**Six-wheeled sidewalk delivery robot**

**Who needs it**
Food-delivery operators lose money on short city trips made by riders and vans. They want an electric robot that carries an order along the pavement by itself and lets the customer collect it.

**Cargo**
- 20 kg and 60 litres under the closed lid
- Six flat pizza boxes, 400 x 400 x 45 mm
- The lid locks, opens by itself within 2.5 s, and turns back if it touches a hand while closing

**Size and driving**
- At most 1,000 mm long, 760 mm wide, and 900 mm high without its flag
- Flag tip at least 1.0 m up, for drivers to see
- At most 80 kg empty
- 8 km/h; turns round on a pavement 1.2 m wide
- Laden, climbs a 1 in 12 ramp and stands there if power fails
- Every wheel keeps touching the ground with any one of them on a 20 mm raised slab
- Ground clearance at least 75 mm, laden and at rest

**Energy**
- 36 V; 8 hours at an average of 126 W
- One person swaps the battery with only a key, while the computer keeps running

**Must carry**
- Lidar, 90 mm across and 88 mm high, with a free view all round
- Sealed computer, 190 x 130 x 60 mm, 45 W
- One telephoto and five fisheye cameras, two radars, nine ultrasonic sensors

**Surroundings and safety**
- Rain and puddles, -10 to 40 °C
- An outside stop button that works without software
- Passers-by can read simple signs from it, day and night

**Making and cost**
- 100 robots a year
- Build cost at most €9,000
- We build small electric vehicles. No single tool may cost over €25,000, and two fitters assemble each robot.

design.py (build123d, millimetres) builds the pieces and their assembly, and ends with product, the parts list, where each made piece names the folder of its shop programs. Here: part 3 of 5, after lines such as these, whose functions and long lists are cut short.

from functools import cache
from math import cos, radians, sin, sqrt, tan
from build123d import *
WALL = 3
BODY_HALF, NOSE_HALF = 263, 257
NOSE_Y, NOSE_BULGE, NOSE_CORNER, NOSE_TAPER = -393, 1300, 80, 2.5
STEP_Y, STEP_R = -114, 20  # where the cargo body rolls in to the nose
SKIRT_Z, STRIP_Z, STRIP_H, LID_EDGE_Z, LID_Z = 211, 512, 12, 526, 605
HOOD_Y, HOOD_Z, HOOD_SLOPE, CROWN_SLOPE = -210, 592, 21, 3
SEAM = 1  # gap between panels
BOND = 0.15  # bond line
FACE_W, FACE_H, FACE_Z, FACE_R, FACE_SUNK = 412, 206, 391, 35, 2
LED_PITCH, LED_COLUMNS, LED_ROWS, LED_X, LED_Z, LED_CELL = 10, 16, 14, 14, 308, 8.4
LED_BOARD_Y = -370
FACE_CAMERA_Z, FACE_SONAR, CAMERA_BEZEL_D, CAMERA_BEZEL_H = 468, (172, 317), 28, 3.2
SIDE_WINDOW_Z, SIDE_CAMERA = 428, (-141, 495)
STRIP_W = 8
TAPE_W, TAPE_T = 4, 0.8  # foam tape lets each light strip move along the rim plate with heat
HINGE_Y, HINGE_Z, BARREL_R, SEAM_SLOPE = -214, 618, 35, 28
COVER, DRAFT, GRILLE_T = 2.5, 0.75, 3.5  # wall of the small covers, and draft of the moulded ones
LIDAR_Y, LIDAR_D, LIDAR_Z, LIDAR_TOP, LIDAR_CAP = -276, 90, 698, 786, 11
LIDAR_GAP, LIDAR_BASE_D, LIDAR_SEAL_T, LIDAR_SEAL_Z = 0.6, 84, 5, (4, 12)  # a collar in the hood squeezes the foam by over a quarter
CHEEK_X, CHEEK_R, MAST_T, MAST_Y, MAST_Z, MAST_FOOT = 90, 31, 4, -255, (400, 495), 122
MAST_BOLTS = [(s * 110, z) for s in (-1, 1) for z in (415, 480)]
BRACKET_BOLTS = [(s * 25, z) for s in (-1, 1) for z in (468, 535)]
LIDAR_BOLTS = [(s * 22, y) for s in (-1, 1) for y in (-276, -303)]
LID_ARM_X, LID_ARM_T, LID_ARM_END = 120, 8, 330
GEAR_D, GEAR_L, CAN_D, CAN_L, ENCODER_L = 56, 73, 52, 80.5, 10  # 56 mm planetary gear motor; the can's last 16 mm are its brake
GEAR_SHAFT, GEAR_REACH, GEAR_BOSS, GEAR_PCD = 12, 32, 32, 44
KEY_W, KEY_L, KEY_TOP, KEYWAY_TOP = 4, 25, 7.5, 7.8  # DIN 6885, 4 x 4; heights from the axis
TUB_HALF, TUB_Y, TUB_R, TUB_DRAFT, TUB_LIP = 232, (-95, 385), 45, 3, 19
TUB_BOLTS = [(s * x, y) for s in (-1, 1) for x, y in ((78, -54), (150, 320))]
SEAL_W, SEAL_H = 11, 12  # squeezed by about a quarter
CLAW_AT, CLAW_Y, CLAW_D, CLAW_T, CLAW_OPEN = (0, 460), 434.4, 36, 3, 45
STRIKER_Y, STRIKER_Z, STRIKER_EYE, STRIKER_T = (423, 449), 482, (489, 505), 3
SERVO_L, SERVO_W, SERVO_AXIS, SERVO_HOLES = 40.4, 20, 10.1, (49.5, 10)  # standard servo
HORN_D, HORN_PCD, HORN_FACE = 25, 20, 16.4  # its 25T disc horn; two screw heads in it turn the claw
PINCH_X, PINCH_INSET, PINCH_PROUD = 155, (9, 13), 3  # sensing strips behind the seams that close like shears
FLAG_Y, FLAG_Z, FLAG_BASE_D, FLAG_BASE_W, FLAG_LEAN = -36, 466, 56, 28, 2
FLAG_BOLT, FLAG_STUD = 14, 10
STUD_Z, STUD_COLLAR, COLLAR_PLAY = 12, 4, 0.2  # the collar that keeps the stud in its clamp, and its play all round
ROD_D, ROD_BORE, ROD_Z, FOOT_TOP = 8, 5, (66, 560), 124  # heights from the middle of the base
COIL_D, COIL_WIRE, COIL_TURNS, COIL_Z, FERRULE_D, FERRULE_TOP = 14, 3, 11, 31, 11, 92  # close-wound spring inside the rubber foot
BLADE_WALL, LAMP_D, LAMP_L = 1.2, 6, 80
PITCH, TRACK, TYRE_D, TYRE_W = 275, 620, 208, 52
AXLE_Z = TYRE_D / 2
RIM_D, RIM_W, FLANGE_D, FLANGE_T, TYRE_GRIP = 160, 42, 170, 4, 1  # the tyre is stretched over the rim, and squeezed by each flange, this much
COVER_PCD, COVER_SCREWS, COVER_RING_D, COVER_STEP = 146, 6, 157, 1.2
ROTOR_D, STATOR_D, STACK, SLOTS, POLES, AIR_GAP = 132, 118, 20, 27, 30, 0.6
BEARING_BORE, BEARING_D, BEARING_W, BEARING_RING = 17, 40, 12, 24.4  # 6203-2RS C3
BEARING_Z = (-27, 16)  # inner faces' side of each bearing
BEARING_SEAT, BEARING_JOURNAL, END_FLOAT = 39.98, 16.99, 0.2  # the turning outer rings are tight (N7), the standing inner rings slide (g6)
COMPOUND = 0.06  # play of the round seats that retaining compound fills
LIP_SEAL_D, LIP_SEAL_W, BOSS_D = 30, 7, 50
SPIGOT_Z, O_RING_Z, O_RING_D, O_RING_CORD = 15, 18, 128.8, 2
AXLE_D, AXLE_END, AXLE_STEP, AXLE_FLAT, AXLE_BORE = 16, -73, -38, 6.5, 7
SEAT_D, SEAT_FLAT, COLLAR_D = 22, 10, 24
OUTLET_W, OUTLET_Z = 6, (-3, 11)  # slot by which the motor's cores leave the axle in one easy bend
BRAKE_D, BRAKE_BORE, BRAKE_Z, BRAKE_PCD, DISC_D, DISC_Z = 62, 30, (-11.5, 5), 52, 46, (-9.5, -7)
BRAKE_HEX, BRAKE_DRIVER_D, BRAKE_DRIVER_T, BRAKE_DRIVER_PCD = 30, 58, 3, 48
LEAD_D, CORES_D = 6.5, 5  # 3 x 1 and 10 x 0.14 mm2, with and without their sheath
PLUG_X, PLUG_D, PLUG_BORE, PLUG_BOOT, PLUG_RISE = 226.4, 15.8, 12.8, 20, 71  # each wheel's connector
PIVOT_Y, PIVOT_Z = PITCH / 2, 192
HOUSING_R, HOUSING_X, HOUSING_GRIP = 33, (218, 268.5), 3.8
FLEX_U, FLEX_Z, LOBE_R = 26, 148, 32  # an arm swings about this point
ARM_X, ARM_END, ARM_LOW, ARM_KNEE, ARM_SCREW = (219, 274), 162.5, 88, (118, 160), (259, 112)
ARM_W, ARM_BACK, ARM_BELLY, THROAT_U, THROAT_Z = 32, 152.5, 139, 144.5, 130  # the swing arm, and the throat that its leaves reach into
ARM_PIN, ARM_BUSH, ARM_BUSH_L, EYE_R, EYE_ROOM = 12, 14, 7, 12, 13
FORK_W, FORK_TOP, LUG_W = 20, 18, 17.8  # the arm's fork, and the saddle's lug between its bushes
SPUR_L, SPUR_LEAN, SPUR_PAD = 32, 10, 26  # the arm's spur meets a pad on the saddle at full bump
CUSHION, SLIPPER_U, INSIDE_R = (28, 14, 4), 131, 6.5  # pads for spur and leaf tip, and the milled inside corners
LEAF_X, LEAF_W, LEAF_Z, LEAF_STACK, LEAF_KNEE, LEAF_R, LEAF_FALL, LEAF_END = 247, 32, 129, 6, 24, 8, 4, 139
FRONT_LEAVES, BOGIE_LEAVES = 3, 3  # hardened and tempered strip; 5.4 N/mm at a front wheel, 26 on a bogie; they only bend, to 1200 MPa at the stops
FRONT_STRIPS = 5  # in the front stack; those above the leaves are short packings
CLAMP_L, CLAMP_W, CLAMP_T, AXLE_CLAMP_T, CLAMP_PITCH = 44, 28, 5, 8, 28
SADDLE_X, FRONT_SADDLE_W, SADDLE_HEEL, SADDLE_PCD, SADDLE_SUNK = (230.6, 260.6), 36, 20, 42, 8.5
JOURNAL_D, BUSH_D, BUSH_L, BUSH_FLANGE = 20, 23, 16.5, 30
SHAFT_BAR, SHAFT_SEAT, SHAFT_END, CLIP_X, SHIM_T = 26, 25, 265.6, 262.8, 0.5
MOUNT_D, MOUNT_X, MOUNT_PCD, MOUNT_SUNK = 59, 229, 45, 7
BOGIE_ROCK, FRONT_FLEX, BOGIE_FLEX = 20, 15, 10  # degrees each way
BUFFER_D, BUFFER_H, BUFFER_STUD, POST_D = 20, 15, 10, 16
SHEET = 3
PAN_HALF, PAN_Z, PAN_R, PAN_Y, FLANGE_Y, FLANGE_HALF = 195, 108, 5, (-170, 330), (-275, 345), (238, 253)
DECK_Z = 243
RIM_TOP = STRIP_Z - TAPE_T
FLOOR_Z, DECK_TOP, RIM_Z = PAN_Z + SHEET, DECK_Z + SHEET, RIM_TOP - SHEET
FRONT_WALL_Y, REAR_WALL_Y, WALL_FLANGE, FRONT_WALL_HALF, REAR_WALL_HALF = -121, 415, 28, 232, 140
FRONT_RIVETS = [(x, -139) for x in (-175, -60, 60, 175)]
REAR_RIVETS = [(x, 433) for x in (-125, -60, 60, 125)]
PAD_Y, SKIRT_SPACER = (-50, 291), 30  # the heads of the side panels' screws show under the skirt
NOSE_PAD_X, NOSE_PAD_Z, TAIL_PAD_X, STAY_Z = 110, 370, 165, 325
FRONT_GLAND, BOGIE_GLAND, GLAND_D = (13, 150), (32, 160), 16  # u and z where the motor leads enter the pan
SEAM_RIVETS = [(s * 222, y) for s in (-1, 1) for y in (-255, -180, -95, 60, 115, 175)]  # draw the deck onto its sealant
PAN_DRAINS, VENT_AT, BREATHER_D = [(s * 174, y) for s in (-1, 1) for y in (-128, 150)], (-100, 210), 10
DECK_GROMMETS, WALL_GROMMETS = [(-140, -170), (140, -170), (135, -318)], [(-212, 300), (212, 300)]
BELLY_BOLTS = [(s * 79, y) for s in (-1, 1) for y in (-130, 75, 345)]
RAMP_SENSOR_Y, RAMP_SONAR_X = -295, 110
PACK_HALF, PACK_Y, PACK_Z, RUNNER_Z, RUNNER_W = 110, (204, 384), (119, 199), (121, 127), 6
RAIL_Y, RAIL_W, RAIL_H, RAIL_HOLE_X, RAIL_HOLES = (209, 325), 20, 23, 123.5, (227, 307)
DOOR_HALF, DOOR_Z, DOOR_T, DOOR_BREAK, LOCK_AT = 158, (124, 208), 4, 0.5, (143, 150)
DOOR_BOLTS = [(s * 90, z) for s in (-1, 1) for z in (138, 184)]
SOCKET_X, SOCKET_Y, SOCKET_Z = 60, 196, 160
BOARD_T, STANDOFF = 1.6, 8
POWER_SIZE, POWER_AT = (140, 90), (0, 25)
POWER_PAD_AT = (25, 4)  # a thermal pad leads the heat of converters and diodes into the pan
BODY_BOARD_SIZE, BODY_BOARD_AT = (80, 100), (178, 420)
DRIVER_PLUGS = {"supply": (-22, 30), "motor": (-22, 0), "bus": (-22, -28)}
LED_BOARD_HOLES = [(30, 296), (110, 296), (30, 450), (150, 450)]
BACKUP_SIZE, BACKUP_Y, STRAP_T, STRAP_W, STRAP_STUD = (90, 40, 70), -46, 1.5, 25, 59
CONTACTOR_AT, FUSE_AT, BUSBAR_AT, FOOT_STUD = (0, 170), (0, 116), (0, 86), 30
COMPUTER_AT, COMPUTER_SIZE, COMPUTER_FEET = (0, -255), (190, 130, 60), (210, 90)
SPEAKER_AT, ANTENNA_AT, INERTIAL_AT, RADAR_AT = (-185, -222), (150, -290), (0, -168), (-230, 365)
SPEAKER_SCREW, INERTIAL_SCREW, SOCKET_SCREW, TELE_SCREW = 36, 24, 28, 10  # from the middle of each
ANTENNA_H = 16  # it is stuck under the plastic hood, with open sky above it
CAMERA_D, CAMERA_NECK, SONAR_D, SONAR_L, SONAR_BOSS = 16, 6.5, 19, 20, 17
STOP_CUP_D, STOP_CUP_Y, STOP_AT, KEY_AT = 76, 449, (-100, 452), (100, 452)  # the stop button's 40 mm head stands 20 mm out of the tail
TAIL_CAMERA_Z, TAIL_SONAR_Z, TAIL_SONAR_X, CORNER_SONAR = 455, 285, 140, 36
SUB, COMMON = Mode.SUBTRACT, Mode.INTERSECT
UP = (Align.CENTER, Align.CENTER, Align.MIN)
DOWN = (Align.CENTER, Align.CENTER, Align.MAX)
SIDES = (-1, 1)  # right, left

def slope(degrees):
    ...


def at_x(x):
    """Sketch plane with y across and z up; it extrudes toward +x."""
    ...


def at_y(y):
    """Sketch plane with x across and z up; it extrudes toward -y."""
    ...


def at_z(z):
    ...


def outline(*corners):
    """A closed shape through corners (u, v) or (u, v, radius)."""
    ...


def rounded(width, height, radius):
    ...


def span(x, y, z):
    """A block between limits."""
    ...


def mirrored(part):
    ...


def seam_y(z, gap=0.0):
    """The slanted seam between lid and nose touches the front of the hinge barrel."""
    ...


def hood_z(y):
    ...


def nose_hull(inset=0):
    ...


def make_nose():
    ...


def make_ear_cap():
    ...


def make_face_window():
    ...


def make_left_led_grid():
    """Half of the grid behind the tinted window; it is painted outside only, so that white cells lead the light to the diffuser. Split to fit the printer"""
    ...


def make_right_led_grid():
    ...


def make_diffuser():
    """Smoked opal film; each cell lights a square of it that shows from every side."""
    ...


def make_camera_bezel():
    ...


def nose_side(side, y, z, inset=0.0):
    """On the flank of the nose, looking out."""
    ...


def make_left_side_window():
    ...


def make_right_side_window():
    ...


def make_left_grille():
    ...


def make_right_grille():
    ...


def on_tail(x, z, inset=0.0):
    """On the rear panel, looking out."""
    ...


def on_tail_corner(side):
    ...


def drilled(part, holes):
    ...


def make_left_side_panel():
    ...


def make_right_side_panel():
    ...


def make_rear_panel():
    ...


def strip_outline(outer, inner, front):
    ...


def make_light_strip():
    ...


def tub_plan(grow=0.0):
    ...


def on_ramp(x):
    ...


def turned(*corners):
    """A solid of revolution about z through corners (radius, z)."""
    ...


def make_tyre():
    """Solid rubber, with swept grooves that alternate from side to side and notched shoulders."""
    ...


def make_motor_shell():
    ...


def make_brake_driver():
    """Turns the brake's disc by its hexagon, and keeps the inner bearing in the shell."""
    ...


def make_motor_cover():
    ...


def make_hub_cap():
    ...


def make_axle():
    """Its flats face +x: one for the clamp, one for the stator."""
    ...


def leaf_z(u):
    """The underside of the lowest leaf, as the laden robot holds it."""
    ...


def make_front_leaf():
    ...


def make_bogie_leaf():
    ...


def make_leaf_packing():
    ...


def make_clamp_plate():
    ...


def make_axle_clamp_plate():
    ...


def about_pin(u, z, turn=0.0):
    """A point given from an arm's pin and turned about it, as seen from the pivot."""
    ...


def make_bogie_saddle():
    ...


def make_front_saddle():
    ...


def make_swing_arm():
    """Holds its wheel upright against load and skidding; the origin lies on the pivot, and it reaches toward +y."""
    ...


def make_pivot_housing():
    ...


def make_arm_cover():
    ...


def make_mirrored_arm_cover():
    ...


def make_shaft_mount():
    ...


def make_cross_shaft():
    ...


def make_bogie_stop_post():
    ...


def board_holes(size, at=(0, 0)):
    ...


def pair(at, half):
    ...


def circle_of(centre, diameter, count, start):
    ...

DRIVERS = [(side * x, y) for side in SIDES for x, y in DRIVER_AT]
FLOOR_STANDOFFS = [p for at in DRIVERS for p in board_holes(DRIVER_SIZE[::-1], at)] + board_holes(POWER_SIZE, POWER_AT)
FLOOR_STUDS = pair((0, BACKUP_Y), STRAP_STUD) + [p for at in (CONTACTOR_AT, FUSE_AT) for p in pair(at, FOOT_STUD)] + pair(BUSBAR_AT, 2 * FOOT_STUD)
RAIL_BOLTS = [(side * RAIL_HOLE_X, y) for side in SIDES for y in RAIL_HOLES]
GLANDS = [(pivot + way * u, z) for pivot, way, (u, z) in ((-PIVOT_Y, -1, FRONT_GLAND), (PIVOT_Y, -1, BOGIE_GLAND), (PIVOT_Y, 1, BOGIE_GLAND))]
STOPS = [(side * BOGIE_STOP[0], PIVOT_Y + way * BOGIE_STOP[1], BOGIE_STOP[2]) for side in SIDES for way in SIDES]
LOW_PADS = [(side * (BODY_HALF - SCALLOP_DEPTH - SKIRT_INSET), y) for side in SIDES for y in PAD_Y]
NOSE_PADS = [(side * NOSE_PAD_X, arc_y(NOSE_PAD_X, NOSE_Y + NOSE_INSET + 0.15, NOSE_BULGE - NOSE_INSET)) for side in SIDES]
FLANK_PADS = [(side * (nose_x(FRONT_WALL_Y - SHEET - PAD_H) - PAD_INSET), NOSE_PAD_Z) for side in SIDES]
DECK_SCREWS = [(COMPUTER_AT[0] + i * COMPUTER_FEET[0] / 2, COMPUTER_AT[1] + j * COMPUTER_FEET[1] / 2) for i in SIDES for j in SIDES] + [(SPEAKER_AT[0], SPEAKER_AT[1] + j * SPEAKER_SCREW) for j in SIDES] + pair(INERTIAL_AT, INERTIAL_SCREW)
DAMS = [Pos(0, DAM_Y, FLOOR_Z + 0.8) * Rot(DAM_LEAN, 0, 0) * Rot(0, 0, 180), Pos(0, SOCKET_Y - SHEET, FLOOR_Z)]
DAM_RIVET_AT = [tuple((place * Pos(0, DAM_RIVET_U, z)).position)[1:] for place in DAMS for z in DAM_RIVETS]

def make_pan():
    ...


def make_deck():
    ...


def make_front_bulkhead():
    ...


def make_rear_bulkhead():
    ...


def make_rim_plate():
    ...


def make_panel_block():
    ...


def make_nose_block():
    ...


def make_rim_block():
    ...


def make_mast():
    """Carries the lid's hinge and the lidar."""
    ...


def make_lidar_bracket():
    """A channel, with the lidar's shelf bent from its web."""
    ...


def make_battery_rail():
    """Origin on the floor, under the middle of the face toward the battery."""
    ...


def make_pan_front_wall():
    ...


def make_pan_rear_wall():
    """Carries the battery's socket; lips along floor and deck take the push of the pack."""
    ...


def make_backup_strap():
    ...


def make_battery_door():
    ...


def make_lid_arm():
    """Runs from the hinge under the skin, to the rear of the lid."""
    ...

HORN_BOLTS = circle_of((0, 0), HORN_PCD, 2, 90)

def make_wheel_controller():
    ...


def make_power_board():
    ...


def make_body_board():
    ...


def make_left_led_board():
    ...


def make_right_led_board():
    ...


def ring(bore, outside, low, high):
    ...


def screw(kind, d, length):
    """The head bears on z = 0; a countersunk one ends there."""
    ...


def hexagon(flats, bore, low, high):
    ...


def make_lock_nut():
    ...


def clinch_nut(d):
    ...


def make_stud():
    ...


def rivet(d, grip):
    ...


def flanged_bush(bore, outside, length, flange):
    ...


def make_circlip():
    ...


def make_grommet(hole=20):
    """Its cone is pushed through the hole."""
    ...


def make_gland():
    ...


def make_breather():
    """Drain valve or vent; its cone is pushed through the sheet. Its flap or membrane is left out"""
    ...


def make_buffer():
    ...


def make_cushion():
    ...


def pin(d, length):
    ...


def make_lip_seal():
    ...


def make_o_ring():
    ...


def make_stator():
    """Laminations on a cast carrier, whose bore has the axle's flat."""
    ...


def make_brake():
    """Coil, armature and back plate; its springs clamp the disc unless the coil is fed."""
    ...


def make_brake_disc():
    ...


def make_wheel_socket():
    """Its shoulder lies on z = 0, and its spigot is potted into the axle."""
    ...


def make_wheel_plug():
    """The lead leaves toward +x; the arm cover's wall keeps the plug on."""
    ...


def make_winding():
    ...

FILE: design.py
def make_magnet_ring():
    bore = STATOR_D / 2 + AIR_GAP
    with BuildPart() as rotor:
        with BuildSketch():
            Circle((ROTOR_D - COMPOUND) / 2)
            Circle(bore, mode=SUB)
            with PolarLocations(bore, POLES):
                Rectangle(6, 1.2, mode=SUB)
        extrude(amount=STACK / 2, both=True)
    return rotor.part


def make_wheel_sensor():
    with BuildPart() as sensor:
        with BuildSketch(at_z(STACK / 2)):
            Circle(36)
            Circle(COLLAR_D / 2 + 1, mode=SUB)
            add(outline((0, 0), (-60, -70), (-60, 70)), mode=COMMON)
        extrude(amount=BOARD_T)
        add(span((-30, -23), (-4, 4), (STACK / 2, BEARING_Z[1] - 0.8)))
    return sensor.part


def make_gear_motor():
    with BuildPart() as motor:
        can, rear = -GEAR_L - CAN_L, -GEAR_L - CAN_L - ENCODER_L
        add(turned((0, rear), (20, rear, 2), (20, can), (CAN_D / 2, can, 2), (CAN_D / 2, -GEAR_L), (GEAR_D / 2, -GEAR_L), (GEAR_D / 2, 0), (GEAR_BOSS / 2, 0), (GEAR_BOSS / 2, 4), (6.05, 4), (6.05, -10), (0, -10)))
        with PolarLocations(GEAR_PCD / 2, 4, 45):
            Hole(2.5, 10)
    return motor.part


def make_gear_shaft():
    """With its retaining ring and key."""
    with BuildPart() as shaft:
        add(turned((0, -10), (GEAR_SHAFT / 2, -10), (GEAR_SHAFT / 2, 4.1), (7.5, 4.1), (7.5, 5.1), (GEAR_SHAFT / 2, 5.1), (GEAR_SHAFT / 2, GEAR_REACH - 0.5), (GEAR_SHAFT / 2 - 0.5, GEAR_REACH), (0, GEAR_REACH)))
        extrude(Plane.YZ * Pos(0, GEAR_REACH - 1.5 - KEY_L / 2) * rounded(KEY_W, KEY_L, 1.9), KEY_TOP)
    return shaft.part


def make_servo():
    """The ears lie on z = 0; the output stands on the origin."""
    with BuildPart() as case:
        with Locations((SERVO_AXIS - SERVO_L / 2, 0)):
            with Locations((0, 0, 10)):
                Box(SERVO_L, SERVO_W, 36.7, align=DOWN)
            Box(54.5, SERVO_W, 2.5, align=UP)
            with GridLocations(*SERVO_HOLES, 2, 2):
                Hole(2.2, 5)
        Cylinder(6.5, 11.6, align=UP)
        with Locations((0, 0, 9.6)):
            Cylinder(3.15, 2, align=UP, mode=SUB)
    return case.part


def make_servo_output():
    horn = turned((0, 9.6), (3, 9.6), (3, 12), (4.5, 12), (4.5, HORN_FACE - 3), (HORN_D / 2, HORN_FACE - 3), (HORN_D / 2, HORN_FACE), (0, HORN_FACE))
    return drilled(horn, [(Pos(x, y, HORN_FACE), 3) for x, y in HORN_BOLTS])


# ---------------------------------------------------------------- bought: sensors; z looks out


def make_lidar_base():
    return drilled(turned((0, 0), (LIDAR_BASE_D / 2, 0), (LIDAR_BASE_D / 2, 15), (LIDAR_D / 2, 15), (LIDAR_D / 2, 16), (6.05, 16), (6.05, 6), (0, 6)), [(Pos(x, y - LIDAR_Y), 4) for x, y in LIDAR_BOLTS])


def make_lidar_window():
    return ring(LIDAR_D - 5, LIDAR_D, 16, LIDAR_TOP - LIDAR_CAP - LIDAR_Z)


def make_lidar_cap():
    top, r = LIDAR_TOP - LIDAR_Z, LIDAR_D / 2
    return turned((0, top - LIDAR_CAP), (r, top - LIDAR_CAP), (r, top, 1.5), (0, top))


def make_lidar_rotor():
    with BuildPart() as rotor:
        add(turned((0, 6), (6, 6), (6, 18), (39, 18), (39, 73), (0, 73)))
        add(span((-50, 50), (-50, -30), (26, 66)), mode=SUB)
    return rotor.part


def make_tele_camera():
    with BuildPart() as camera:
        extrude(rounded(30, 30, 3), 30)
        add(turned((0, 30), (11, 30), (11, 61, 1), (7, 61), (7, 62.5, 1), (0, 63)))
        with Locations(*pair((0, 0), TELE_SCREW)):
            Hole(1.5, 6)
    return camera.part


def make_fisheye():
    """Its shoulder lies on z = 0."""
    r = CAMERA_D / 2
    with BuildPart() as camera:
        extrude(rounded(22, 22, 3), -16)
        add(turned((0, 0), (r, 0), (r, CAMERA_NECK, 0.8), (r - 2.5, CAMERA_NECK), (r - 4, CAMERA_NECK + 2.4, 4), (0, CAMERA_NECK + 2.4)))
    return camera.part


def make_sonar():
    r = SONAR_D / 2
    return turned((0, -SONAR_L), (r, -SONAR_L), (r, 0), (r + 1.5, 0), (r + 1.5, 1.2, 0.8), (r - 2, 1.2), (r - 2, 0.4), (r - 3, 0.4), (r - 3, 1.2), (0, 1.2))


def make_radar():
    with BuildPart() as radar:
        extrude(rounded(60, 70, 6), -18)
    return radar.part


def make_antenna():
    return turned((0, 0), (27, 0), (25, ANTENNA_H, 8), (0, ANTENNA_H))


# ---------------------------------------------------------------- bought: supply and computer


def footed(size, feet, foot=3):
    """A case on a base plate with 4.5 mm holes at the feet."""
    reach = [max(size[k] / 2, max(abs(p[k]) for p in feet) + 7) for k in (0, 1)]
    with BuildPart() as unit:
        extrude(rounded(2 * reach[0], 2 * reach[1], 4), foot)
        extrude(rounded(*size[:2], 4), size[2])
        with Locations(*feet):
            Hole(2.25, 2 * foot)
    return unit.part


def make_computer():
    width, depth, high = COMPUTER_SIZE
    with BuildPart() as computer:
        add(footed(COMPUTER_SIZE, [(i * COMPUTER_FEET[0] / 2, j * COMPUTER_FEET[1] / 2) for i in SIDES for j in SIDES]))
        with Locations((0, 0, high)), GridLocations(0, 10, 1, 12):
            Box(width, 6, 16, align=DOWN, mode=SUB)  # between its fins
    return computer.part


def make_speaker():
    with BuildPart() as speaker:
        add(footed((40, 58, 58), [(0, j * SPEAKER_SCREW) for j in SIDES]))
        with Locations(Plane((-20, 0, 31), z_dir=(1, 0, 0))):
            Cone(23, 8, 9, align=UP, mode=SUB)
    return speaker.part


def make_inertial_unit():
    return footed((34, 30, 20), pair((0, 0), INERTIAL_SCREW))


def make_contactor():
    with BuildPart() as contactor:
        add(footed((40, 40, 52), pair((0, 0), FOOT_STUD)))
        with Locations(*pair((0, 0), 11)):
            Cylinder(4, 60, align=UP)
    return contactor.part


def make_main_fuse():
    return footed((46, 24, 24), pair((0, 0), FOOT_STUD))


def make_busbar():
    with BuildPart() as block:
        add(footed((104, 26, 18), pair((0, 0), 2 * FOOT_STUD)))
        with Locations((0, 0, 18)), GridLocations(14, 0, 7, 1):
            Box(11, 4, 8, align=UP)  # the fuses
    return block.part


def make_backup_battery():
    with BuildPart() as battery:
        extrude(rounded(*BACKUP_SIZE[:2], 5), BACKUP_SIZE[2])
        fillet(battery.faces().sort_by(Axis.Z)[-1].edges(), 2)
    return battery.part

def make_battery_pack():
    with BuildPart() as pack:
        add(span((-PACK_HALF, PACK_HALF), PACK_Y, PACK_Z))
        fillet(pack.edges().filter_by(Axis.Y), 1.5)
        for side in SIDES:
            extrude(at_z(RUNNER_Z[0]) * outline(*[(side * x, y) for x, y in ((PACK_HALF, PACK_Y[0]), (PACK_HALF + RUNNER_W, PACK_Y[0] + 10), (PACK_HALF + RUNNER_W, PACK_Y[1]), (PACK_HALF, PACK_Y[1]))]), RUNNER_Z[1] - RUNNER_Z[0])
        extrude(at_y(PACK_Y[1]) * Pos(0, 160) * rounded(114, 18, 4), 22, mode=SUB)  # grip
        extrude(at_y(PACK_Y[0]) * Pos(SOCKET_X, SOCKET_Z) * rounded(40.6, 14.6, 3), -10.5, mode=SUB)  # for the socket's nose
        with Locations(*[Plane((x, PACK_Y[1], z), z_dir=(0, 1, 0)) for x, z in DOOR_BOLTS]):
            Hole(2.5, 10)
    return pack.part


def make_battery_socket():
    """Its flange lies on z = 0, and its nose points to the pack."""
    reach = PACK_Y[0] - SOCKET_Y
    with BuildPart() as socket:
        extrude(rounded(70, 26, 4), reach)
        extrude(rounded(40, 14, 3), reach + 10)
        chamfer(socket.faces().sort_by(Axis.Z)[-1].edges(), 1.5)
        Cylinder(12.5, 12, align=DOWN)
        with Locations(*pair((0, 0), SOCKET_SCREW)):
            Hole(2, reach)
    return socket.part


def make_thermal_pad():
    with BuildPart() as pad:
        Box(26, 60, STANDOFF - SHEET + 1, align=UP)  # the board squeezes it by 1
    return pad.part


def make_stop_button():
    return turned((0, -19), (11, -19), (11, 0), (14.75, 0), (14.75, 11, 1.2), (9.2, 11), (9.2, 5), (0, 5))


def make_stop_head():
    return turned((0, 10.2), (9, 10.2), (9, 22), (20, 22, 1.5), (20, 39, 9), (0, 39))


def make_stop_contacts():
    with BuildPart() as contacts:
        add(span((-14.75, 14.75), (-14.75, 14.75), (-19, -13)))
        add(span((-10, 10), (-19, 19), (-47, -19)))
        with Locations((0, 0, -19)):
            Cylinder(11, 6, align=UP, mode=SUB)
    return contacts.part


def make_key_lock():
    with BuildPart() as lock:
        add(turned((0, 5), (9, 5), (9, 13, 1), (0, 13)))
        add(span((-3.4, 3.4), (-1.15, 1.15), (6, 13)), mode=SUB)
    return lock.part


def make_lid_sensor():
    with BuildPart() as sensor:
        extrude(rounded(23, 14, 1), 6)
    return sensor.part


def make_release_pull():
    """Its foot lies on z = 0, and its knob toward -y. Its 16 mm stroke is left out"""
    with BuildPart() as pull:
        extrude(rounded(30, 30, 3), 2)
        add(span((-7, 7), (-15, 15), (0, 27)))
        with Locations(Plane((0, -15, 20), z_dir=(0, -1, 0))):
            add(turned((0, 0), (3, 0), (3, 14), (11, 14, 2), (11, 20, 2), (0, 20)))
    return pull.part


def make_lock_barrel():
    with BuildPart() as barrel:
        add(turned((5.55, -16), (8, -16), (8, 0), (9.5, 0), (9.5, 1.2), (8.7, 2), (5.55, 2)))
        for side in SIDES:
            add(span((-10, 10), (side * 6.75, side * 10), (-16, 0)), mode=SUB)
    return barrel.part


def make_lock_plug():
    with BuildPart() as plug:
        add(turned((0, -16.2), (5.5, -16.2), (5.5, 2), (0, 2)))
        add(span((-1.15, 1.15), (-3.4, 3.4), (-14, 2)), mode=SUB)
        extrude(at_z(-18.2) * outline((-6.5, -6.5, 6), (30, -6.5, 3), (30, 6.5, 3), (-6.5, 6.5, 6)), 2)
        with BuildSketch(at_z(-21.7)):
            RegularPolygon(3.5, 6, major_radius=False)
        extrude(amount=3.5)
    return plug.part


# ---------------------------------------------------------------- bought: seal, lights and flag


def make_lid_seal():
    with BuildPart() as seal:
        extrude(tub_plan(TUB_LIP - 1) - tub_plan(TUB_LIP - 1 - SEAL_W), SEAL_H)
        fillet(seal.faces().sort_by(Axis.Z)[-1].edges(), 2.5)
    return seal.part


@cache
def make_left_pinch_strip():
    """Bonded under the nose's edge and along the top of the side window; its bulb stands proud of both, inside the shut lid."""
    (near, far), top, rear = PINCH_INSET, LID_EDGE_Z - 2, STEP_Y - 9
    along = lambda z, gap: (seam_y(z, SEAM + gap), z)
    bulb = outline((rear, top + PINCH_PROUD), along(top + PINCH_PROUD, -PINCH_PROUD), along(620, -PINCH_PROUD), along(620, 8), along(top - 8, 8), (rear, top - 8))
    feet = ((outline(along(top + 2, 1), along(620, 1), along(620, 8), along(top + 2, 8)), WALL), (outline((rear, top - 1), along(top - 1, 8), along(top - 8, 8), (rear, top - 8)), WALL + COVER))
    with BuildPart() as strip:
        for shape, inset in ((bulb, near), *[(foot, wall + BOND) for foot, wall in feet]):
            add(extrude(at_x(PINCH_X) * shape, NOSE_HALF, dir=(1, 0, 0), mode=Mode.PRIVATE) & nose_hull(inset))
        add(nose_hull(far), mode=SUB)
    return strip.part


def make_right_pinch_strip():
    return mirrored(make_left_pinch_strip())


def make_foam_tape():
    with BuildPart() as tape:
        extrude(strip_outline(STRIP_W - TAPE_W, STRIP_W, STEP_Y + 20), TAPE_T / 2, both=True)
    return tape.part


def make_led_tape():
    with BuildPart() as tape:
        extrude(strip_outline(STRIP_W + BOND, STRIP_W + 1.7, STEP_Y + 24), 5, both=True)
    return tape.part


def make_flag_foot():
    """The boot round the spring."""
    base, room, ferrule, rod = FLAG_BASE_D / 2 + BOND, COIL_D / 2 + 0.1, FERRULE_D / 2, ROD_D / 2 + 0.1
    return turned((room, base), (8.5, base), (11.8, 56, 60), (8, 82), (7, 82), (7, 93), (5.8, 96), (5.8, FOOT_TOP), (rod, FOOT_TOP), (rod, FERRULE_TOP), (ferrule, FERRULE_TOP), (ferrule, ROD_Z[0]), (room, ROD_Z[0]))


def make_flag_core():
    """Stud, close-wound spring and ferrule. The turns are drawn as rings"""
    r, bore, out, rod, pitch = FLAG_STUD / 2, ROD_BORE / 2, COIL_D / 2, ROD_D / 2 + 0.1, COIL_WIRE - 0.1
    top = COIL_Z + COIL_TURNS * pitch
    with BuildPart() as core:
        add(turned((bore, STUD_Z), (r + 2, STUD_Z), (r + 2, STUD_Z + STUD_COLLAR), (r, STUD_Z + STUD_COLLAR), (r, COIL_Z - 2.5), (out, COIL_Z - 2.5), (out, COIL_Z), (bore, COIL_Z)))
        with Locations(*[(0, 0, COIL_Z + (k + 0.5) * pitch) for k in range(COIL_TURNS)]):
            Torus(out - COIL_WIRE / 2, COIL_WIRE / 2)
        add(turned((bore, top), (out, top), (out, ROD_Z[0]), (FERRULE_D / 2, ROD_Z[0]), (FERRULE_D / 2, FERRULE_TOP), (rod, FERRULE_TOP), (rod, ROD_Z[0]), (bore, ROD_Z[0])))
    return core.part


def make_flag_lamp():
    return turned((0, 0), (LAMP_D / 2, 0), (LAMP_D / 2, LAMP_L, 2), (0, LAMP_L))


# ---------------------------------------------------------------- places

ABOVE, BELOW, AHEAD, BEHIND = (0, 0, 1), (0, 0, -1), (0, -1, 0), (0, 1, 0)
SIDE_NAMES = {-1: "right", 1: "left"}


def facing(origin, way, x_dir=None):
    """A place whose z points along way."""
    return Plane(origin, x_dir=x_dir or ((0, 1, 0) if abs(way[0]) > 0.9 else (1, 0, 0)), z_dir=way).location


def level(points, z, way=ABOVE):
    return [facing((p[0], p[1], z), way) for p in points]


def upright(points, y, way):
    return [facing((x, y, z), way) for x, z in points]


def outward(side, x, y, z, x_dir=BELOW):
    return facing((side * x, y, z), (side, 0, 0), x_dir)


def on_leaf(side, y, z):
    return Pos(side * LEAF_X, y, z) * Rot(0, 0, 90 - 90 * side)


def clamp_screws(side, y, z):
    return level([(side * LEAF_X, y + j * CLAMP_PITCH / 2) for j in SIDES], z, BELOW)


def on_arm(k, at=(0, 0), turn=0.0):
    """A place as seen from the pivot of the k-th arm, which reaches along its y."""
    side, pivot, way = ARMS[k]
    return Pos(side * LEAF_X, pivot, PIVOT_Z) * Rot(0, 0, 90 - 90 * way) * Pos(0, *at) * Rot(turn, 0, 0)


def along_arc(x, y, z, apex, radius):
    """A block that lies along the bulge of nose or tail."""
    centre = apex - radius * (1 if apex > 0 else -1)
    return Plane((x, y, z), x_dir=(x, y - centre, 0), z_dir=ABOVE).location


WHEELS = [(side, y) for side in SIDES for y in (-PITCH, 0, PITCH)]
WHEEL_NAMES = [f"{SIDE_NAMES[side]} {axle}" for side in SIDES for axle in ("front", "middle", "rear")]
HUBS = [outward(side, TRACK / 2, y, AXLE_Z) for side, y in WHEELS]
ARMS = [(side, pivot, way) for side in SIDES for pivot, way in ((-PIVOT_Y, -1), (PIVOT_Y, -1), (PIVOT_Y, 1))]  # an arm reaches from its pivot along way
PIVOTS = [(side, y) for side in SIDES for y in (-PIVOT_Y, PIVOT_Y)]
MOUNTS = [outward(side, PAN_HALF, y, PIVOT_Z) for side, y in PIVOTS]
MOUNT_BOLTS = [place * Pos(*at) for place in MOUNTS for at in circle_of((0, 0), MOUNT_PCD, 4, 45)]
TRAVELS = [BOGIE_FLEX if pivot > 0 else FRONT_FLEX for _, pivot, _ in ARMS]
CARRIERS = [f"{SIDE_NAMES[side]} bogie" if pivot > 0 else "frame" for side, pivot, _ in ARMS]
SLIPPERS = [on_arm(k, (SLIPPER_U, leaf_z(SLIPPER_U) - PIVOT_Z), 180 - LEAF_FALL) for k in range(6)]
PLUGS = [outward(side, PLUG_X, pivot + way * PIVOT_Y, AXLE_Z, (0, -way, slope(PLUG_RISE))) for side, pivot, way in ARMS]
CLAMP_Z, AXLE_CLAMP_Z = LEAF_Z - CLAMP_T, AXLE_Z - AXLE_FLAT - AXLE_CLAMP_T
BOARD_Z = PAN_Z + STANDOFF
DRIVER_PLACES = [Pos(x, y, BOARD_Z) * Rot(0, 0, 90 if x > 0 else -90) for x, y in DRIVERS]
POWER_PLACE = Pos(*POWER_AT, BOARD_Z)
HOT_PLACES = [*[place * Pos(10, 0) for place in DRIVER_PLACES], POWER_PLACE * Pos(*POWER_PAD_AT)]
BODY_PLACE = facing((BODY_BOARD_AT[0], FRONT_WALL_Y - STANDOFF, BODY_BOARD_AT[1]), AHEAD)
BODY_HOLES = board_holes(BODY_BOARD_SIZE, BODY_BOARD_AT)
LED_PLACE = facing((0, LED_BOARD_Y + BOARD_T, LED_Z), AHEAD)
FLAG = Pos(-BODY_HALF - FLAG_BASE_W / 2, FLAG_Y, FLAG_Z)
FLAG_POLE = FLAG * Rot(-FLAG_LEAN, 0, 0)
LID_MOTOR = outward(-1, CHEEK_X - MAST_T, HINGE_Y, HINGE_Z, ABOVE)
LID_HUBS = [outward(side, LID_ARM_X + LID_ARM_T, HINGE_Y, HINGE_Z, ABOVE) for side in SIDES]
SERVO = facing((CLAW_AT[0], REAR_WALL_Y + SHEET, CLAW_AT[1]), BEHIND, ABOVE)
LIDAR = Pos(0, LIDAR_Y, LIDAR_Z)
LOCK = facing((LOCK_AT[0], PACK_Y[1] + DOOR_T, LOCK_AT[1]), BEHIND, BELOW)
STOP_BUTTON = facing((STOP_AT[0], STOP_CUP_Y, STOP_AT[1]), BEHIND, ABOVE)
MAIN_SWITCH = on_tail(*KEY_AT, -2 * BOND)
ANTENNA = facing((*ANTENNA_AT, hood_z(ANTENNA_AT[1])), (0, -slope(HOOD_SLOPE), 1)) * Pos(0, 0, -WALL - BOND - ANTENNA_H)
FISHEYES = [facing((0, NOSE_Y + FACE_SUNK + WALL + BOND, FACE_CAMERA_Z), AHEAD), *[nose_side(side, *SIDE_CAMERA, WALL + COVER) for side in SIDES], on_tail(0, TAIL_CAMERA_Z, WALL + 0.1), on_ramp(0) * Pos(0, 0, -WALL)]
SONARS = [*upright([(side * FACE_SONAR[0], FACE_SONAR[1]) for side in SIDES], LED_BOARD_Y - SONAR_BOSS, AHEAD), *[on_tail_corner(side) * Pos(0, 0, 2 * BOND) for side in SIDES],
          *[on_tail(x, TAIL_SONAR_Z, -2 * BOND) for x in (-TAIL_SONAR_X, 0, TAIL_SONAR_X)], *[on_ramp(side * RAMP_SONAR_X) for side in SIDES]]
RADARS = [nose_side(side, *RADAR_AT, WALL + BOND) for side in SIDES]
STRIPS = [Pos(0, 0, STRIP_Z + STRIP_H / 2) * Rot(0, 90 - 90 * side, 0) for side in SIDES]
RIVETS = FRONT_RIVETS + REAR_RIVETS


def copies(name, *numbers):
    """Names of copies: those with these numbers, or with the numbers of a range."""
    return [f"{name}-{n}" for item in numbers for n in (item if isinstance(item, range) else [item])]


def first(name, count):
    return copies(name, range(1, count + 1))


def lot(name, k, size):
    """The k-th lot of that many copies, counted from 1."""
    return copies(name, range((k - 1) * size + 1, k * size + 1))


def put(names, way=ABOVE, travel=30, **more):
    return {"put": [names] if isinstance(names, str) else names, "from": [round(v, 4) for v in way], "travel": travel, **more}


def group(name, start, *steps):
    return {"group": name, "steps": [{"put": [start] if isinstance(start, str) else start}, *steps]}


def axis_of(place, way=1):
    return tuple(place.z_axis.direction * way)


def point(place, x=0.0, y=0.0, z=0.0):
    return tuple((place * Pos(x, y, z)).position)


def cable(d, *corners, finish="black rubber"):
    """Runs through the corners, bent to 3.3 diameters; a corner that begins with a body's name moves with it, and one with two names bends from the one to the other."""
    bodies, points = [c[0] if len(c) == 4 else "frame" for c in corners], [Vector(*c[-3:]) for c in corners]
    ways = [(b - a).normalized() for a, b in zip(points, points[1:])]
    through = [(bodies[0], points[0], ways[0])]
    for body, corner, before, after in zip(bodies[1:], points[1:], ways, ways[1:]):
        reach = 3.3 * d * slope(before.get_angle(after) / 2)
        enters, leaves = (body, body) if isinstance(body, str) else body
        through += [(enters, corner - before * reach, before), (leaves, corner + after * reach, after)] if reach > 0.5 else [(body, corner, after)]
    through.append((bodies[-1], points[-1], ways[-1]))
    return {"d": d, "finish": finish, "through": [[body, [round(v, 2) for v in at], [round(v, 3) for v in way]] for body, at, way in through]}


def plug(place, at, reach):
    """The end of a cable on a board, and the corner above it."""
    return [point(place, *at, BOARD_T), point(place, *at, BOARD_T + reach)]


def tail_of(place, length, reach=14):
    """The end of a cable at the back of a sensor, and the corner behind it."""
    return [point(place, z=-length), point(place, z=-length - reach)]


def port(x, z=270, reach=20):
    """The end of a cable on the computer's front, and the corner before it."""
    front = COMPUTER_AT[1] - COMPUTER_SIZE[1] / 2
    return [(x, front, z), (x, front - reach, z)]


def side_port(side, y, z=270, reach=24):
    return [(side * COMPUTER_SIZE[0] / 2, y, z), (side * (COMPUTER_SIZE[0] / 2 + reach), y, z)]


def through_deck(k, dx, dy, top=285):
    """Upward through a grommet of the deck: 0 and 1 lead out of the pan, 2 out of the belly."""
    x, y = DECK_GROMMETS[k]
    return [(x + dx, y + dy, DECK_Z - 23), (x + dx, y + dy, top)]


def past_tub(side, dx, dz, end):
    """Rearward through a grommet of the bulkhead, and on between tub and side panel."""
    x, z = WALL_GROMMETS[side > 0]
    return [(x + dx, FRONT_WALL_Y - 30, z + dz), (x + dx, FRONT_WALL_Y + 14, z + dz), (side * 240 + dx, -72, z + dz), (side * 240 + dx, end, z + dz)]


def motor_lead(k):
    """From the controller to the wheel's plug. Beyond the gland it hangs free in a bow with 16 mm of slack, of which full rock takes 11."""
    side, arm, (y, z) = ARMS[k][0], WHEEL_NAMES[k] + " arm", GLANDS[k % 3]
    return cable(LEAD_D, *plug(DRIVER_PLACES[k], DRIVER_PLUGS["motor"], 22), (side * 142, y, z), (("frame", CARRIERS[k]), side * PLUG_X, y, z),
                 (arm, *point(PLUGS[k], PLUG_BOOT + 25)), (arm, *point(PLUGS[k], PLUG_BOOT)))


def motor_cores(k):
    """From the wheel's socket through the axle, and over the stator's carrier to winding, brake and sensors."""
    lie = (STACK + CORES_D) / 2 + 0.2
    way = [(0, 0, AXLE_END + 10), (0, 0, OUTLET_Z[0]), (lie - OUTLET_Z[0], 0, lie), (35, 18, lie)]
    return cable(CORES_D, *[(WHEEL_NAMES[k] + " arm", *point(HUBS[k], *at)) for at in way])


def wheel_steps(k):
    out, into = (WHEELS[k - 1][0], 0, 0), (-WHEELS[k - 1][0], 0, 0)
    bearing = lambda n: [f"Bearing inner ring-{2 * k - 2 + n}", f"Bearing outer ring-{2 * k - 2 + n}"]
    return [
        group(f"stator {k}", f"Axle-{k}", put([f"Stator-{k}", f"Winding-{k}"], into, 90), put([f"Brake-{k}", f"Brake disc-{k}"], into, 85), put(lot("Brake screw", k, 3), out),
              put(f"Wheel sensor-{k}", out), put(f"Wheel socket-{k}", into)),
        group(f"cover {k}", f"Motor cover-{k}", put(bearing(2), into), put(f"Encoder ring-{k}", into), put(f"O-ring-{k}", into, 12)),
        group(f"wheel {k}", f"Motor shell-{k}", put(bearing(1), out, 55), put(f"Brake driver-{k}", out, 40), put(lot("Driver screw", k, 3), out, 45), put(f"Magnet ring-{k}", out, 40), put(f"Tyre-{k}", out, 55),
              put(f"@stator {k}", out, 115), put(f"@cover {k}", out), put(lot("Motor screw", k, COVER_SCREWS), out), put(f"Hub cap-{k}", out, 12), put(f"Lip seal-{k}", into, 60), put(f"Wheel plug-{k}", into)),
        put(f"@wheel {k}", BELOW, 40), put(f"Axle clamp plate-{k}", BELOW), put(lot("Axle screw", k, 2), BELOW, 45)]


LEAVES = [stack for s in (1, 2) for stack in (lot("Front leaf", s, FRONT_LEAVES), *[lot("Bogie leaf", s, BOGIE_LEAVES)] * 2)]
SADDLES = [f"{name} saddle-{s}" for s in (1, 2) for name in ("Front", "Bogie", "Bogie")]
ARM_COVERS = ["Arm cover-1", "Arm cover-2", "Mirrored arm cover-1", "Mirrored arm cover-2", "Mirrored arm cover-3", "Arm cover-3"]


def arm_steps(k):
    side, _, way = ARMS[k - 1]
    bushes = [{"put": [bush], "path": [[-j * (ARM_BUSH_L + 1), 0, 0], [0, -30 * way, 0]]} for bush, j in zip(lot("Arm bush", k, 2), SIDES)]
    return [group(f"arm {k}", f"Swing arm-{k}", *bushes, put(f"Leaf pad-{k}", (side, 0, 0), 35), put(ARM_COVERS[k - 1], ABOVE, 75), put(f"Arm screw-{k}", (0, way, 0))),
            put(f"Spur pad-{k}", (0, way, 0)), put(f"@arm {k}", (0, way * cos(radians(LEAF_FALL)), -sin(radians(LEAF_FALL))), 130), put(f"Arm pin-{k}", (side, 0, 0), 40)]


def suspension_steps(s):
    """One side: s is 1 on the right and 2 on the left."""
    out, k = (SIDES[s - 1], 0, 0), 3 * s - 2
    return [
        group(f"front spring {s}", f"Front saddle-{s}", *[put(c, BELOW) for c in lot("Leaf packing", s, FRONT_STRIPS - FRONT_LEAVES)[::-1]], *[put(c, BELOW) for c in LEAVES[k - 1][::-1]], put(f"Front clamp plate-{s}", BELOW), put(lot("Leaf screw", 2 * s - 1, 2), BELOW), *arm_steps(k)),
        group(f"bogie {s}", f"Bogie saddle-{s}", put(f"Bogie bush-{2 * s - 1}", (-out[0], 0, 0)), put(f"Bogie bush-{2 * s}", out), *[put(c, BELOW) for c in LEAVES[k][::-1]],
              put(f"Bogie clamp plate-{s}", BELOW), put(lot("Leaf screw", 2 * s, 2), BELOW), *arm_steps(k + 1), *arm_steps(k + 2)),
        put(f"@front spring {s}", out, 70), put(lot("Saddle screw", s, 2), out, 50), put(f"@bogie {s}", out, 70), put(f"Shim-{s}", out), put(f"Circlip-{s}", out),
        put(lot("Pivot housing", s, 2), out, 60), put(lot("Housing screw", s, 2), BELOW, 40), *[step for n in range(k, k + 3) for step in wheel_steps(n)]]


def sensor_steps(name, places, numbers, way):
    return [put(f"{name}-{n}", axis_of(places[n - 1], way)) for n in numbers]


def tapped(d, pitch, places, depth, way=(0, 0, -1)):
    return [{"male": False, "d": d, "pitch": pitch, "from": list(p), "to": [a + depth * b for a, b in zip(p, way)]} for p in places]


def made(folder, material, finish, **more):
    return {"folder": folder, "material": material, "finish": finish, **more}


def bought(name, material, finish, grams, **more):
    return {"bought": name, "material": material, "finish": finish, "grams": grams, **more}


if __name__ == "__main__":
    tyre, motor_shell, motor_cover, hub_cap, axle = make_tyre(), make_motor_shell(), make_motor_cover(), make_hub_cap(), make_axle()
    stator, winding, magnet_ring, wheel_sensor, lip_seal, o_ring = make_stator(), make_winding(), make_magnet_ring(), make_wheel_sensor(), make_lip_seal(), make_o_ring()
    inner_ring, outer_ring = ring(BEARING_BORE, BEARING_RING, 0, BEARING_W), ring(BEARING_RING, BEARING_D, 0, BEARING_W)
    encoder_ring, shim, washer, spacer = ring(BOSS_D + 0.1, BOSS_D + 6, 0, 4), ring(JOURNAL_D, 28, 0, SHIM_T), ring(5.3, 10, 0, 1), ring(5.3, 8, 0, SKIRT_SPACER)
    brake, brake_disc, brake_driver, wheel_socket, wheel_plug = make_brake(), make_brake_disc(), make_brake_driver(), make_wheel_socket(), make_wheel_plug()
    front_leaf, bogie_leaf, packing, clamp, housing = make_front_leaf(), make_bogie_leaf(), make_leaf_packing(), make_clamp_plate(), make_pivot_housing()
    swing_arm, arm_bush, arm_pin, cushion = make_swing_arm(), flanged_bush(ARM_PIN, ARM_BUSH, ARM_BUSH_L, 20), pin(ARM_PIN - 0.03, ARM_W), make_cushion()
    axle_clamp, nose_block = make_axle_clamp_plate(), make_nose_block()
    front_saddle, bogie_saddle, mount, cross_shaft, circlip = make_front_saddle(), make_bogie_saddle(), make_shaft_mount(), make_cross_shaft(), make_circlip()
    arm_cover, other_cover, bogie_post, buffer = make_arm_cover(), make_mirrored_arm_cover(), make_bogie_stop_post(), make_buffer()
    bush, rail, controller, thermal_pad = flanged_bush(JOURNAL_D, BUSH_D, BUSH_L, BUSH_FLANGE), make_battery_rail(), make_wheel_controller(), make_thermal_pad()
    standoff, stud, lock_nut, frame_rivet, striker_rivet = ring(3, 4.2, 0, STANDOFF), make_stud(), make_lock_nut(), rivet(5, 2 * SHEET), rivet(4, SHEET + WALL + STRIKER_T)
    gland, gland_nut, grommet, breather, insert = make_gland(), hexagon(22, GLAND_D, 0, 5), make_grommet(), make_breather(), ring(5, 6, -8, 0)
    pad, rim_block, light_strip, foam_tape, led_tape, ear_cap, lid_arm = make_panel_block(), make_rim_block(), make_light_strip(), make_foam_tape(), make_led_tape(), make_ear_cap(), make_lid_arm()
    fisheye, sonar, radar = make_fisheye(), make_sonar(), make_radar()

    assembly = Compound(children=[
        Location() * make_pan(),  # Pan-1
        Location() * make_deck(),  # Deck-1
        Location() * make_front_bulkhead(),  # Front bulkhead-1
        Location() * make_rear_bulkhead(),  # Rear bulkhead-1
        Location() * make_rim_plate(),  # Rim plate-1
        Location() * make_mast(),  # Mast-1
        Location() * make_lidar_bracket(),  # Lidar bracket-1
        *[place * frame_rivet for z in (DECK_TOP + SHEET, RIM_TOP) for place in level(RIVETS, z)],  # Frame rivet
        DAMS[0] * make_pan_front_wall(),  # Pan front wall-1
        DAMS[1] * make_pan_rear_wall(),  # Pan rear wall-1
        *[outward(side, PAN_HALF, y, z) * frame_rivet for side in SIDES for y, z in DAM_RIVET_AT],  # Wall rivet
        *[place * frame_rivet for place in level(SEAM_RIVETS, DECK_TOP)],  # Seam rivet
        *[place * breather for place in level(PAN_DRAINS, FLOOR_Z)],  # Drain valve
        facing((VENT_AT[0], SOCKET_Y, VENT_AT[1]), BEHIND) * breather,  # Vent-1
        *[place * standoff for place in level(FLOOR_STANDOFFS, PAN_Z) + upright(BODY_HOLES, FRONT_WALL_Y, AHEAD)],  # Standoff
        *[place * stud for place in level(FLOOR_STUDS, PAN_Z)],  # Stud
        *[Pos(x, y, FLOOR_Z + (STRAP_T if y == BACKUP_Y else SHEET)) * lock_nut for x, y in FLOOR_STUDS],  # Lock nut
        *[place * clinch_nut(4) for place in level(DECK_SCREWS, DECK_Z, BELOW)],  # Clinch nut M4
        *[place * clinch_nut(5) for place in level(BELLY_BOLTS, FLOOR_Z) + level(TUB_BOLTS, DECK_Z, BELOW) + upright(BRACKET_BOLTS, MAST_Y + MAST_T, BEHIND)],  # Clinch nut M5
        *[place * clinch_nut(6) for place in upright(MAST_BOLTS, FRONT_WALL_Y, BEHIND) + [bolt * Pos(0, 0, -SHEET) * Rot(180, 0, 0) for bolt in MOUNT_BOLTS]],  # Clinch nut M6
        *[facing((side * (PAN_HALF - SHEET), y, z), (-side, 0, 0)) * gland for side in SIDES for y, z in GLANDS],  # Gland
        *[outward(side, PAN_HALF, y, z, BEHIND) * gland_nut for side in SIDES for y, z in GLANDS],  # Gland nut
        *[place * grommet for place in level(DECK_GROMMETS, DECK_TOP) + upright(WALL_GROMMETS, FRONT_WALL_Y, BEHIND)],  # Harness grommet
        *[place * screw("ISO7380", 6, 12) for place in upright(MAST_BOLTS, FRONT_WALL_Y - SHEET - MAST_T, AHEAD)],  # Mast screw
        *[place * screw("ISO7380", 5, 12) for place in upright(BRACKET_BOLTS, MAST_Y - MAST_T, AHEAD)],  # Bracket screw

        *[facing((0, y, PIVOT_Z), (1, 0, 0)) * cross_shaft for y in (-PIVOT_Y, PIVOT_Y)],  # Cross shaft
        *[place * mount for place in MOUNTS],  # Shaft mount
        *[bolt * Pos(0, 0, MOUNT_X - PAN_HALF - MOUNT_SUNK) * screw("ISO4762", 6, 35) for bolt in MOUNT_BOLTS],  # Mount screw
        *[Pos(side * LEAF_X, -PIVOT_Y, PIVOT_Z) * front_saddle for side in SIDES],  # Front saddle
        *[outward(side, MOUNT_X + FRONT_SADDLE_W - SADDLE_SUNK, -PIVOT_Y, PIVOT_Z + j * SADDLE_PCD / 2) * screw("ISO4762", 8, 45) for side in SIDES for j in SIDES],  # Saddle screw
        *[Pos(side * LEAF_X, -PIVOT_Y, LEAF_Z + n * LEAF_STACK / FRONT_STRIPS) * front_leaf for side in SIDES for n in range(FRONT_LEAVES)],  # Front leaf
        *[Pos(side * LEAF_X, -PIVOT_Y, LEAF_Z + n * LEAF_STACK / FRONT_STRIPS) * packing for side in SIDES for n in range(FRONT_LEAVES, FRONT_STRIPS)],  # Leaf packing
        *[on_leaf(side, -PIVOT_Y, CLAMP_Z) * clamp for side in SIDES],  # Front clamp plate
        *[on_leaf(side, PIVOT_Y, PIVOT_Z) * bogie_saddle for side in SIDES],  # Bogie saddle
        *[facing((side * x, PIVOT_Y, PIVOT_Z), (side * way, 0, 0)) * bush for side in SIDES for x, way in zip(SADDLE_X, SIDES)],  # Bogie bush
        *[outward(side, CLIP_X - SHIM_T, PIVOT_Y, PIVOT_Z) * shim for side in SIDES],  # Shim
        *[outward(side, CLIP_X, PIVOT_Y, PIVOT_Z) * circlip for side in SIDES],  # Circlip
        *[Pos(side * LEAF_X, PIVOT_Y, LEAF_Z + n * LEAF_STACK / BOGIE_LEAVES) * bogie_leaf for side in SIDES for n in range(BOGIE_LEAVES)],  # Bogie leaf
        *[on_leaf(side, PIVOT_Y, CLAMP_Z) * clamp for side in SIDES],  # Bogie clamp plate
        *[place * screw("ISO7380", 6, 25) for side, y in PIVOTS for place in clamp_screws(side, y, CLAMP_Z)],  # Leaf screw
        *[on_leaf(side, y, PIVOT_Z) * housing for side, y in PIVOTS],  # Pivot housing
        *[facing((side * LEAF_X, y, CLAMP_Z - HOUSING_GRIP), BELOW) * screw("ISO7380", 4, 8) for side, y in PIVOTS],  # Housing screw
        *[on_arm(k) * swing_arm for k in range(6)],  # Swing arm
        *[facing((side * LEAF_X + j * FORK_W / 2, pivot + way * FLEX_U, FLEX_Z), (-j, 0, 0)) * arm_bush for side, pivot, way in ARMS for j in SIDES],  # Arm bush
        *[outward(side, LEAF_X - ARM_W / 2, pivot + way * FLEX_U, FLEX_Z) * arm_pin for side, pivot, way in ARMS],  # Arm pin
        *[place * cushion for place in SLIPPERS],  # Leaf pad
        *[on_arm(k, about_pin(0, SPUR_PAD, travel - SPUR_LEAN), 90 + travel - SPUR_LEAN) * cushion for k, travel in enumerate(TRAVELS)],  # Spur pad
        *[on_leaf(side, y, AXLE_CLAMP_Z) * axle_clamp for side, y in WHEELS],  # Axle clamp plate
        *[place * screw("ISO7380", 8, 25) for side, y in WHEELS for place in clamp_screws(side, y, AXLE_CLAMP_Z)],  # Axle screw
        *[on_leaf(side, pivot, 0) * arm_cover for side, pivot, way in ARMS if way == side],  # Arm cover
        *[on_leaf(-side, pivot, 0) * Pos(-2 * LEAF_X, 0) * other_cover for side, pivot, way in ARMS if way != side],  # Mirrored arm cover
        *[facing((side * ARM_SCREW[0], pivot + way * ARM_END, ARM_SCREW[1]), (0, way, 0)) * screw("ISO7380", 4, 10) for side, pivot, way in ARMS],  # Arm screw

        *[Pos(x, y, z + BUFFER_H) * bogie_post for x, y, z in STOPS],  # Bogie stop post
        *[Pos(x, y, z + BUFFER_H) * buffer for x, y, z in STOPS],  # Bump stop
        *[place * screw("ISO7380", 6, 16) for place in level(STOPS, DECK_TOP)],  # Post screw

        *[hub * tyre for hub in HUBS],  # Tyre
        *[hub * motor_shell for hub in HUBS],  # Motor shell
        *[hub * motor_cover for hub in HUBS],  # Motor cover
        *[hub * hub_cap for hub in HUBS],  # Hub cap
        *[hub * axle for hub in HUBS],  # Axle
        *[hub * Pos(0, 0, AXLE_END) * wheel_socket for hub in HUBS],  # Wheel socket
        *[place * wheel_plug for place in PLUGS],  # Wheel plug
        *[hub * stator for hub in HUBS],  # Stator
        *[hub * winding for hub in HUBS],  # Winding
        *[hub * magnet_ring for hub in HUBS],  # Magnet ring
        *[hub * wheel_sensor for hub in HUBS],  # Wheel sensor
        *[hub * brake for hub in HUBS],  # Brake
        *[hub * brake_disc for hub in HUBS],  # Brake disc
        *[hub * Pos(*at, STACK / 2) * screw("ISO7045", 3, 10) for hub in HUBS for at in circle_of((0, 0), BRAKE_PCD, 3, 0)],  # Brake screw
        *[hub * Pos(0, 0, BEARING_Z[0] + BEARING_W) * brake_driver for hub in HUBS],  # Brake driver
        *[hub * Pos(*at, BEARING_Z[0] + BEARING_W + BRAKE_DRIVER_T) * screw("ISO10642", 3, 8) for hub in HUBS for at in circle_of((0, 0), BRAKE_DRIVER_PCD, 3, 30)],  # Driver screw
        *[hub * Pos(0, 0, BEARING_Z[1]) * encoder_ring for hub in HUBS],  # Encoder ring
        *[hub * Pos(0, 0, z) * inner_ring for hub in HUBS for z in (BEARING_Z[0], BEARING_Z[1] + END_FLOAT)],  # Bearing inner ring
        *[hub * Pos(0, 0, z) * outer_ring for hub in HUBS for z in (BEARING_Z[0], BEARING_Z[1] + END_FLOAT)],  # Bearing outer ring
        *[hub * Pos(0, 0, BEARING_Z[0] - LIP_SEAL_W - 0.3) * lip_seal for hub in HUBS],  # Lip seal
        *[hub * Pos(0, 0, O_RING_Z) * o_ring for hub in HUBS],  # O-ring
        *[hub * Pos(*at, RIM_W / 2 + FLANGE_T) * screw("ISO10642", 4, 12) for hub in HUBS for at in circle_of((0, 0), COVER_PCD, COVER_SCREWS, 0)],  # Motor screw

        *[place * controller for place in DRIVER_PLACES],  # Wheel controller
        *[place * Pos(0, 0, SHEET - STANDOFF) * thermal_pad for place in HOT_PLACES],  # Thermal pad
        POWER_PLACE * make_power_board(),  # Power board-1
        BODY_PLACE * make_body_board(),  # Body board-1
        *[place * screw("ISO7045", 3, 6) for place in level(FLOOR_STANDOFFS, BOARD_Z + BOARD_T) + upright(BODY_HOLES, FRONT_WALL_Y - STANDOFF - BOARD_T, AHEAD)],  # Board screw
        Pos(0, BACKUP_Y, FLOOR_Z) * make_backup_battery(),  # Backup battery-1
        Pos(0, BACKUP_Y, FLOOR_Z) * make_backup_strap(),  # Backup strap-1
        Pos(*CONTACTOR_AT, FLOOR_Z) * make_contactor(),  # Contactor-1
        Pos(*FUSE_AT, FLOOR_Z) * make_main_fuse(),  # Main fuse-1
        Pos(*BUSBAR_AT, FLOOR_Z) * make_busbar(),  # Busbar-1
        facing((SOCKET_X, SOCKET_Y, SOCKET_Z), BEHIND) * make_battery_socket(),  # Battery socket-1
        *[place * screw("ISO7380", 4, 10) for place in upright(pair((SOCKET_X, SOCKET_Z), SOCKET_SCREW), SOCKET_Y - SHEET, AHEAD)],  # Socket screw
        *[Pos(side * (PACK_HALF + 0.5), sum(RAIL_Y) / 2, FLOOR_Z) * Rot(0, 0, 90 - 90 * side) * rail for side in SIDES],  # Battery rail
        *[place * screw("ISO10642", 4, 16) for place in level(RAIL_BOLTS, PAN_Z, BELOW)],  # Rail screw
        Location() * make_battery_pack(),  # Battery pack-1
        Location() * make_battery_door(),  # Battery door-1
        *[place * screw("ISO7380", 5, 12) for place in upright(DOOR_BOLTS, PACK_Y[1] + DOOR_T, BEHIND)],  # Door screw
        LOCK * make_lock_barrel(),  # Lock barrel-1
        LOCK * make_lock_plug(),  # Lock plug-1
        LOCK * hexagon(19, 16, -DOOR_T - 2.5, -DOOR_T),  # Barrel nut-1
        Pos(*COMPUTER_AT, DECK_TOP) * make_computer(),  # Computer-1
        Pos(*SPEAKER_AT, DECK_TOP) * make_speaker(),  # Speaker-1
        Pos(*INERTIAL_AT, DECK_TOP) * make_inertial_unit(),  # Inertial unit-1
        ANTENNA * make_antenna(),  # Antenna-1
        *[place * screw("ISO7380", 4, 10) for place in level(DECK_SCREWS, DECK_TOP + SHEET)],  # Deck screw

        Location() * make_nose(),  # Nose-1
        Location() * make_face_window(),  # Face window-1
        Location() * make_diffuser(),  # Diffuser-1
        facing((0, NOSE_Y + FACE_SUNK, FACE_CAMERA_Z), AHEAD) * make_camera_bezel(),  # Camera bezel-1
        Location() * make_right_led_grid(),  # Right LED grid-1
        Location() * make_left_led_grid(),  # Left LED grid-1
        LED_PLACE * make_right_led_board(),  # Right LED board-1
        LED_PLACE * make_left_led_board(),  # Left LED board-1
        *[place * screw("TAPPING", 2.9, 9.5) for place in upright([(side * x, z) for side in SIDES for x, z in LED_BOARD_HOLES], LED_BOARD_Y + BOARD_T, BEHIND)],  # LED screw
        Location() * make_right_side_window(),  # Right side window-1
        Location() * make_left_side_window(),  # Left side window-1
        Location() * make_right_grille(),  # Right grille-1
        Location() * make_left_grille(),  # Left grille-1
        Location() * make_right_side_panel(),  # Right side panel-1
        Location() * make_left_side_panel(),  # Left side panel-1
        Location() * make_rear_panel(),  # Rear panel-1
        *[along_arc(x, y, DECK_TOP, NOSE_Y, NOSE_BULGE) * nose_block for x, y in NOSE_PADS],  # Nose block
        *[place * pad for place in [facing((x, FRONT_WALL_Y - SHEET, z), AHEAD, (x, 0, 0)) for x, z in FLANK_PADS] + [facing((x, y, DECK_TOP), ABOVE, (-x, 0, 0)) for x, y in LOW_PADS]],  # Panel block
        *[place * screw("ISO7380", 5, 16) for place in level(NOSE_PADS, DECK_Z, BELOW) + upright(FLANK_PADS, FRONT_WALL_Y, BEHIND) + upright([(0, STAY_Z)], REAR_WALL_Y, AHEAD)],  # Panel screw
        *[place * spacer for place in level(LOW_PADS, DECK_Z - SHEET, BELOW)],  # Skirt spacer
        *[place * screw("ISO4762", 5, 50) for place in level(LOW_PADS, DECK_Z - SHEET - SKIRT_SPACER, BELOW)],  # Skirt screw
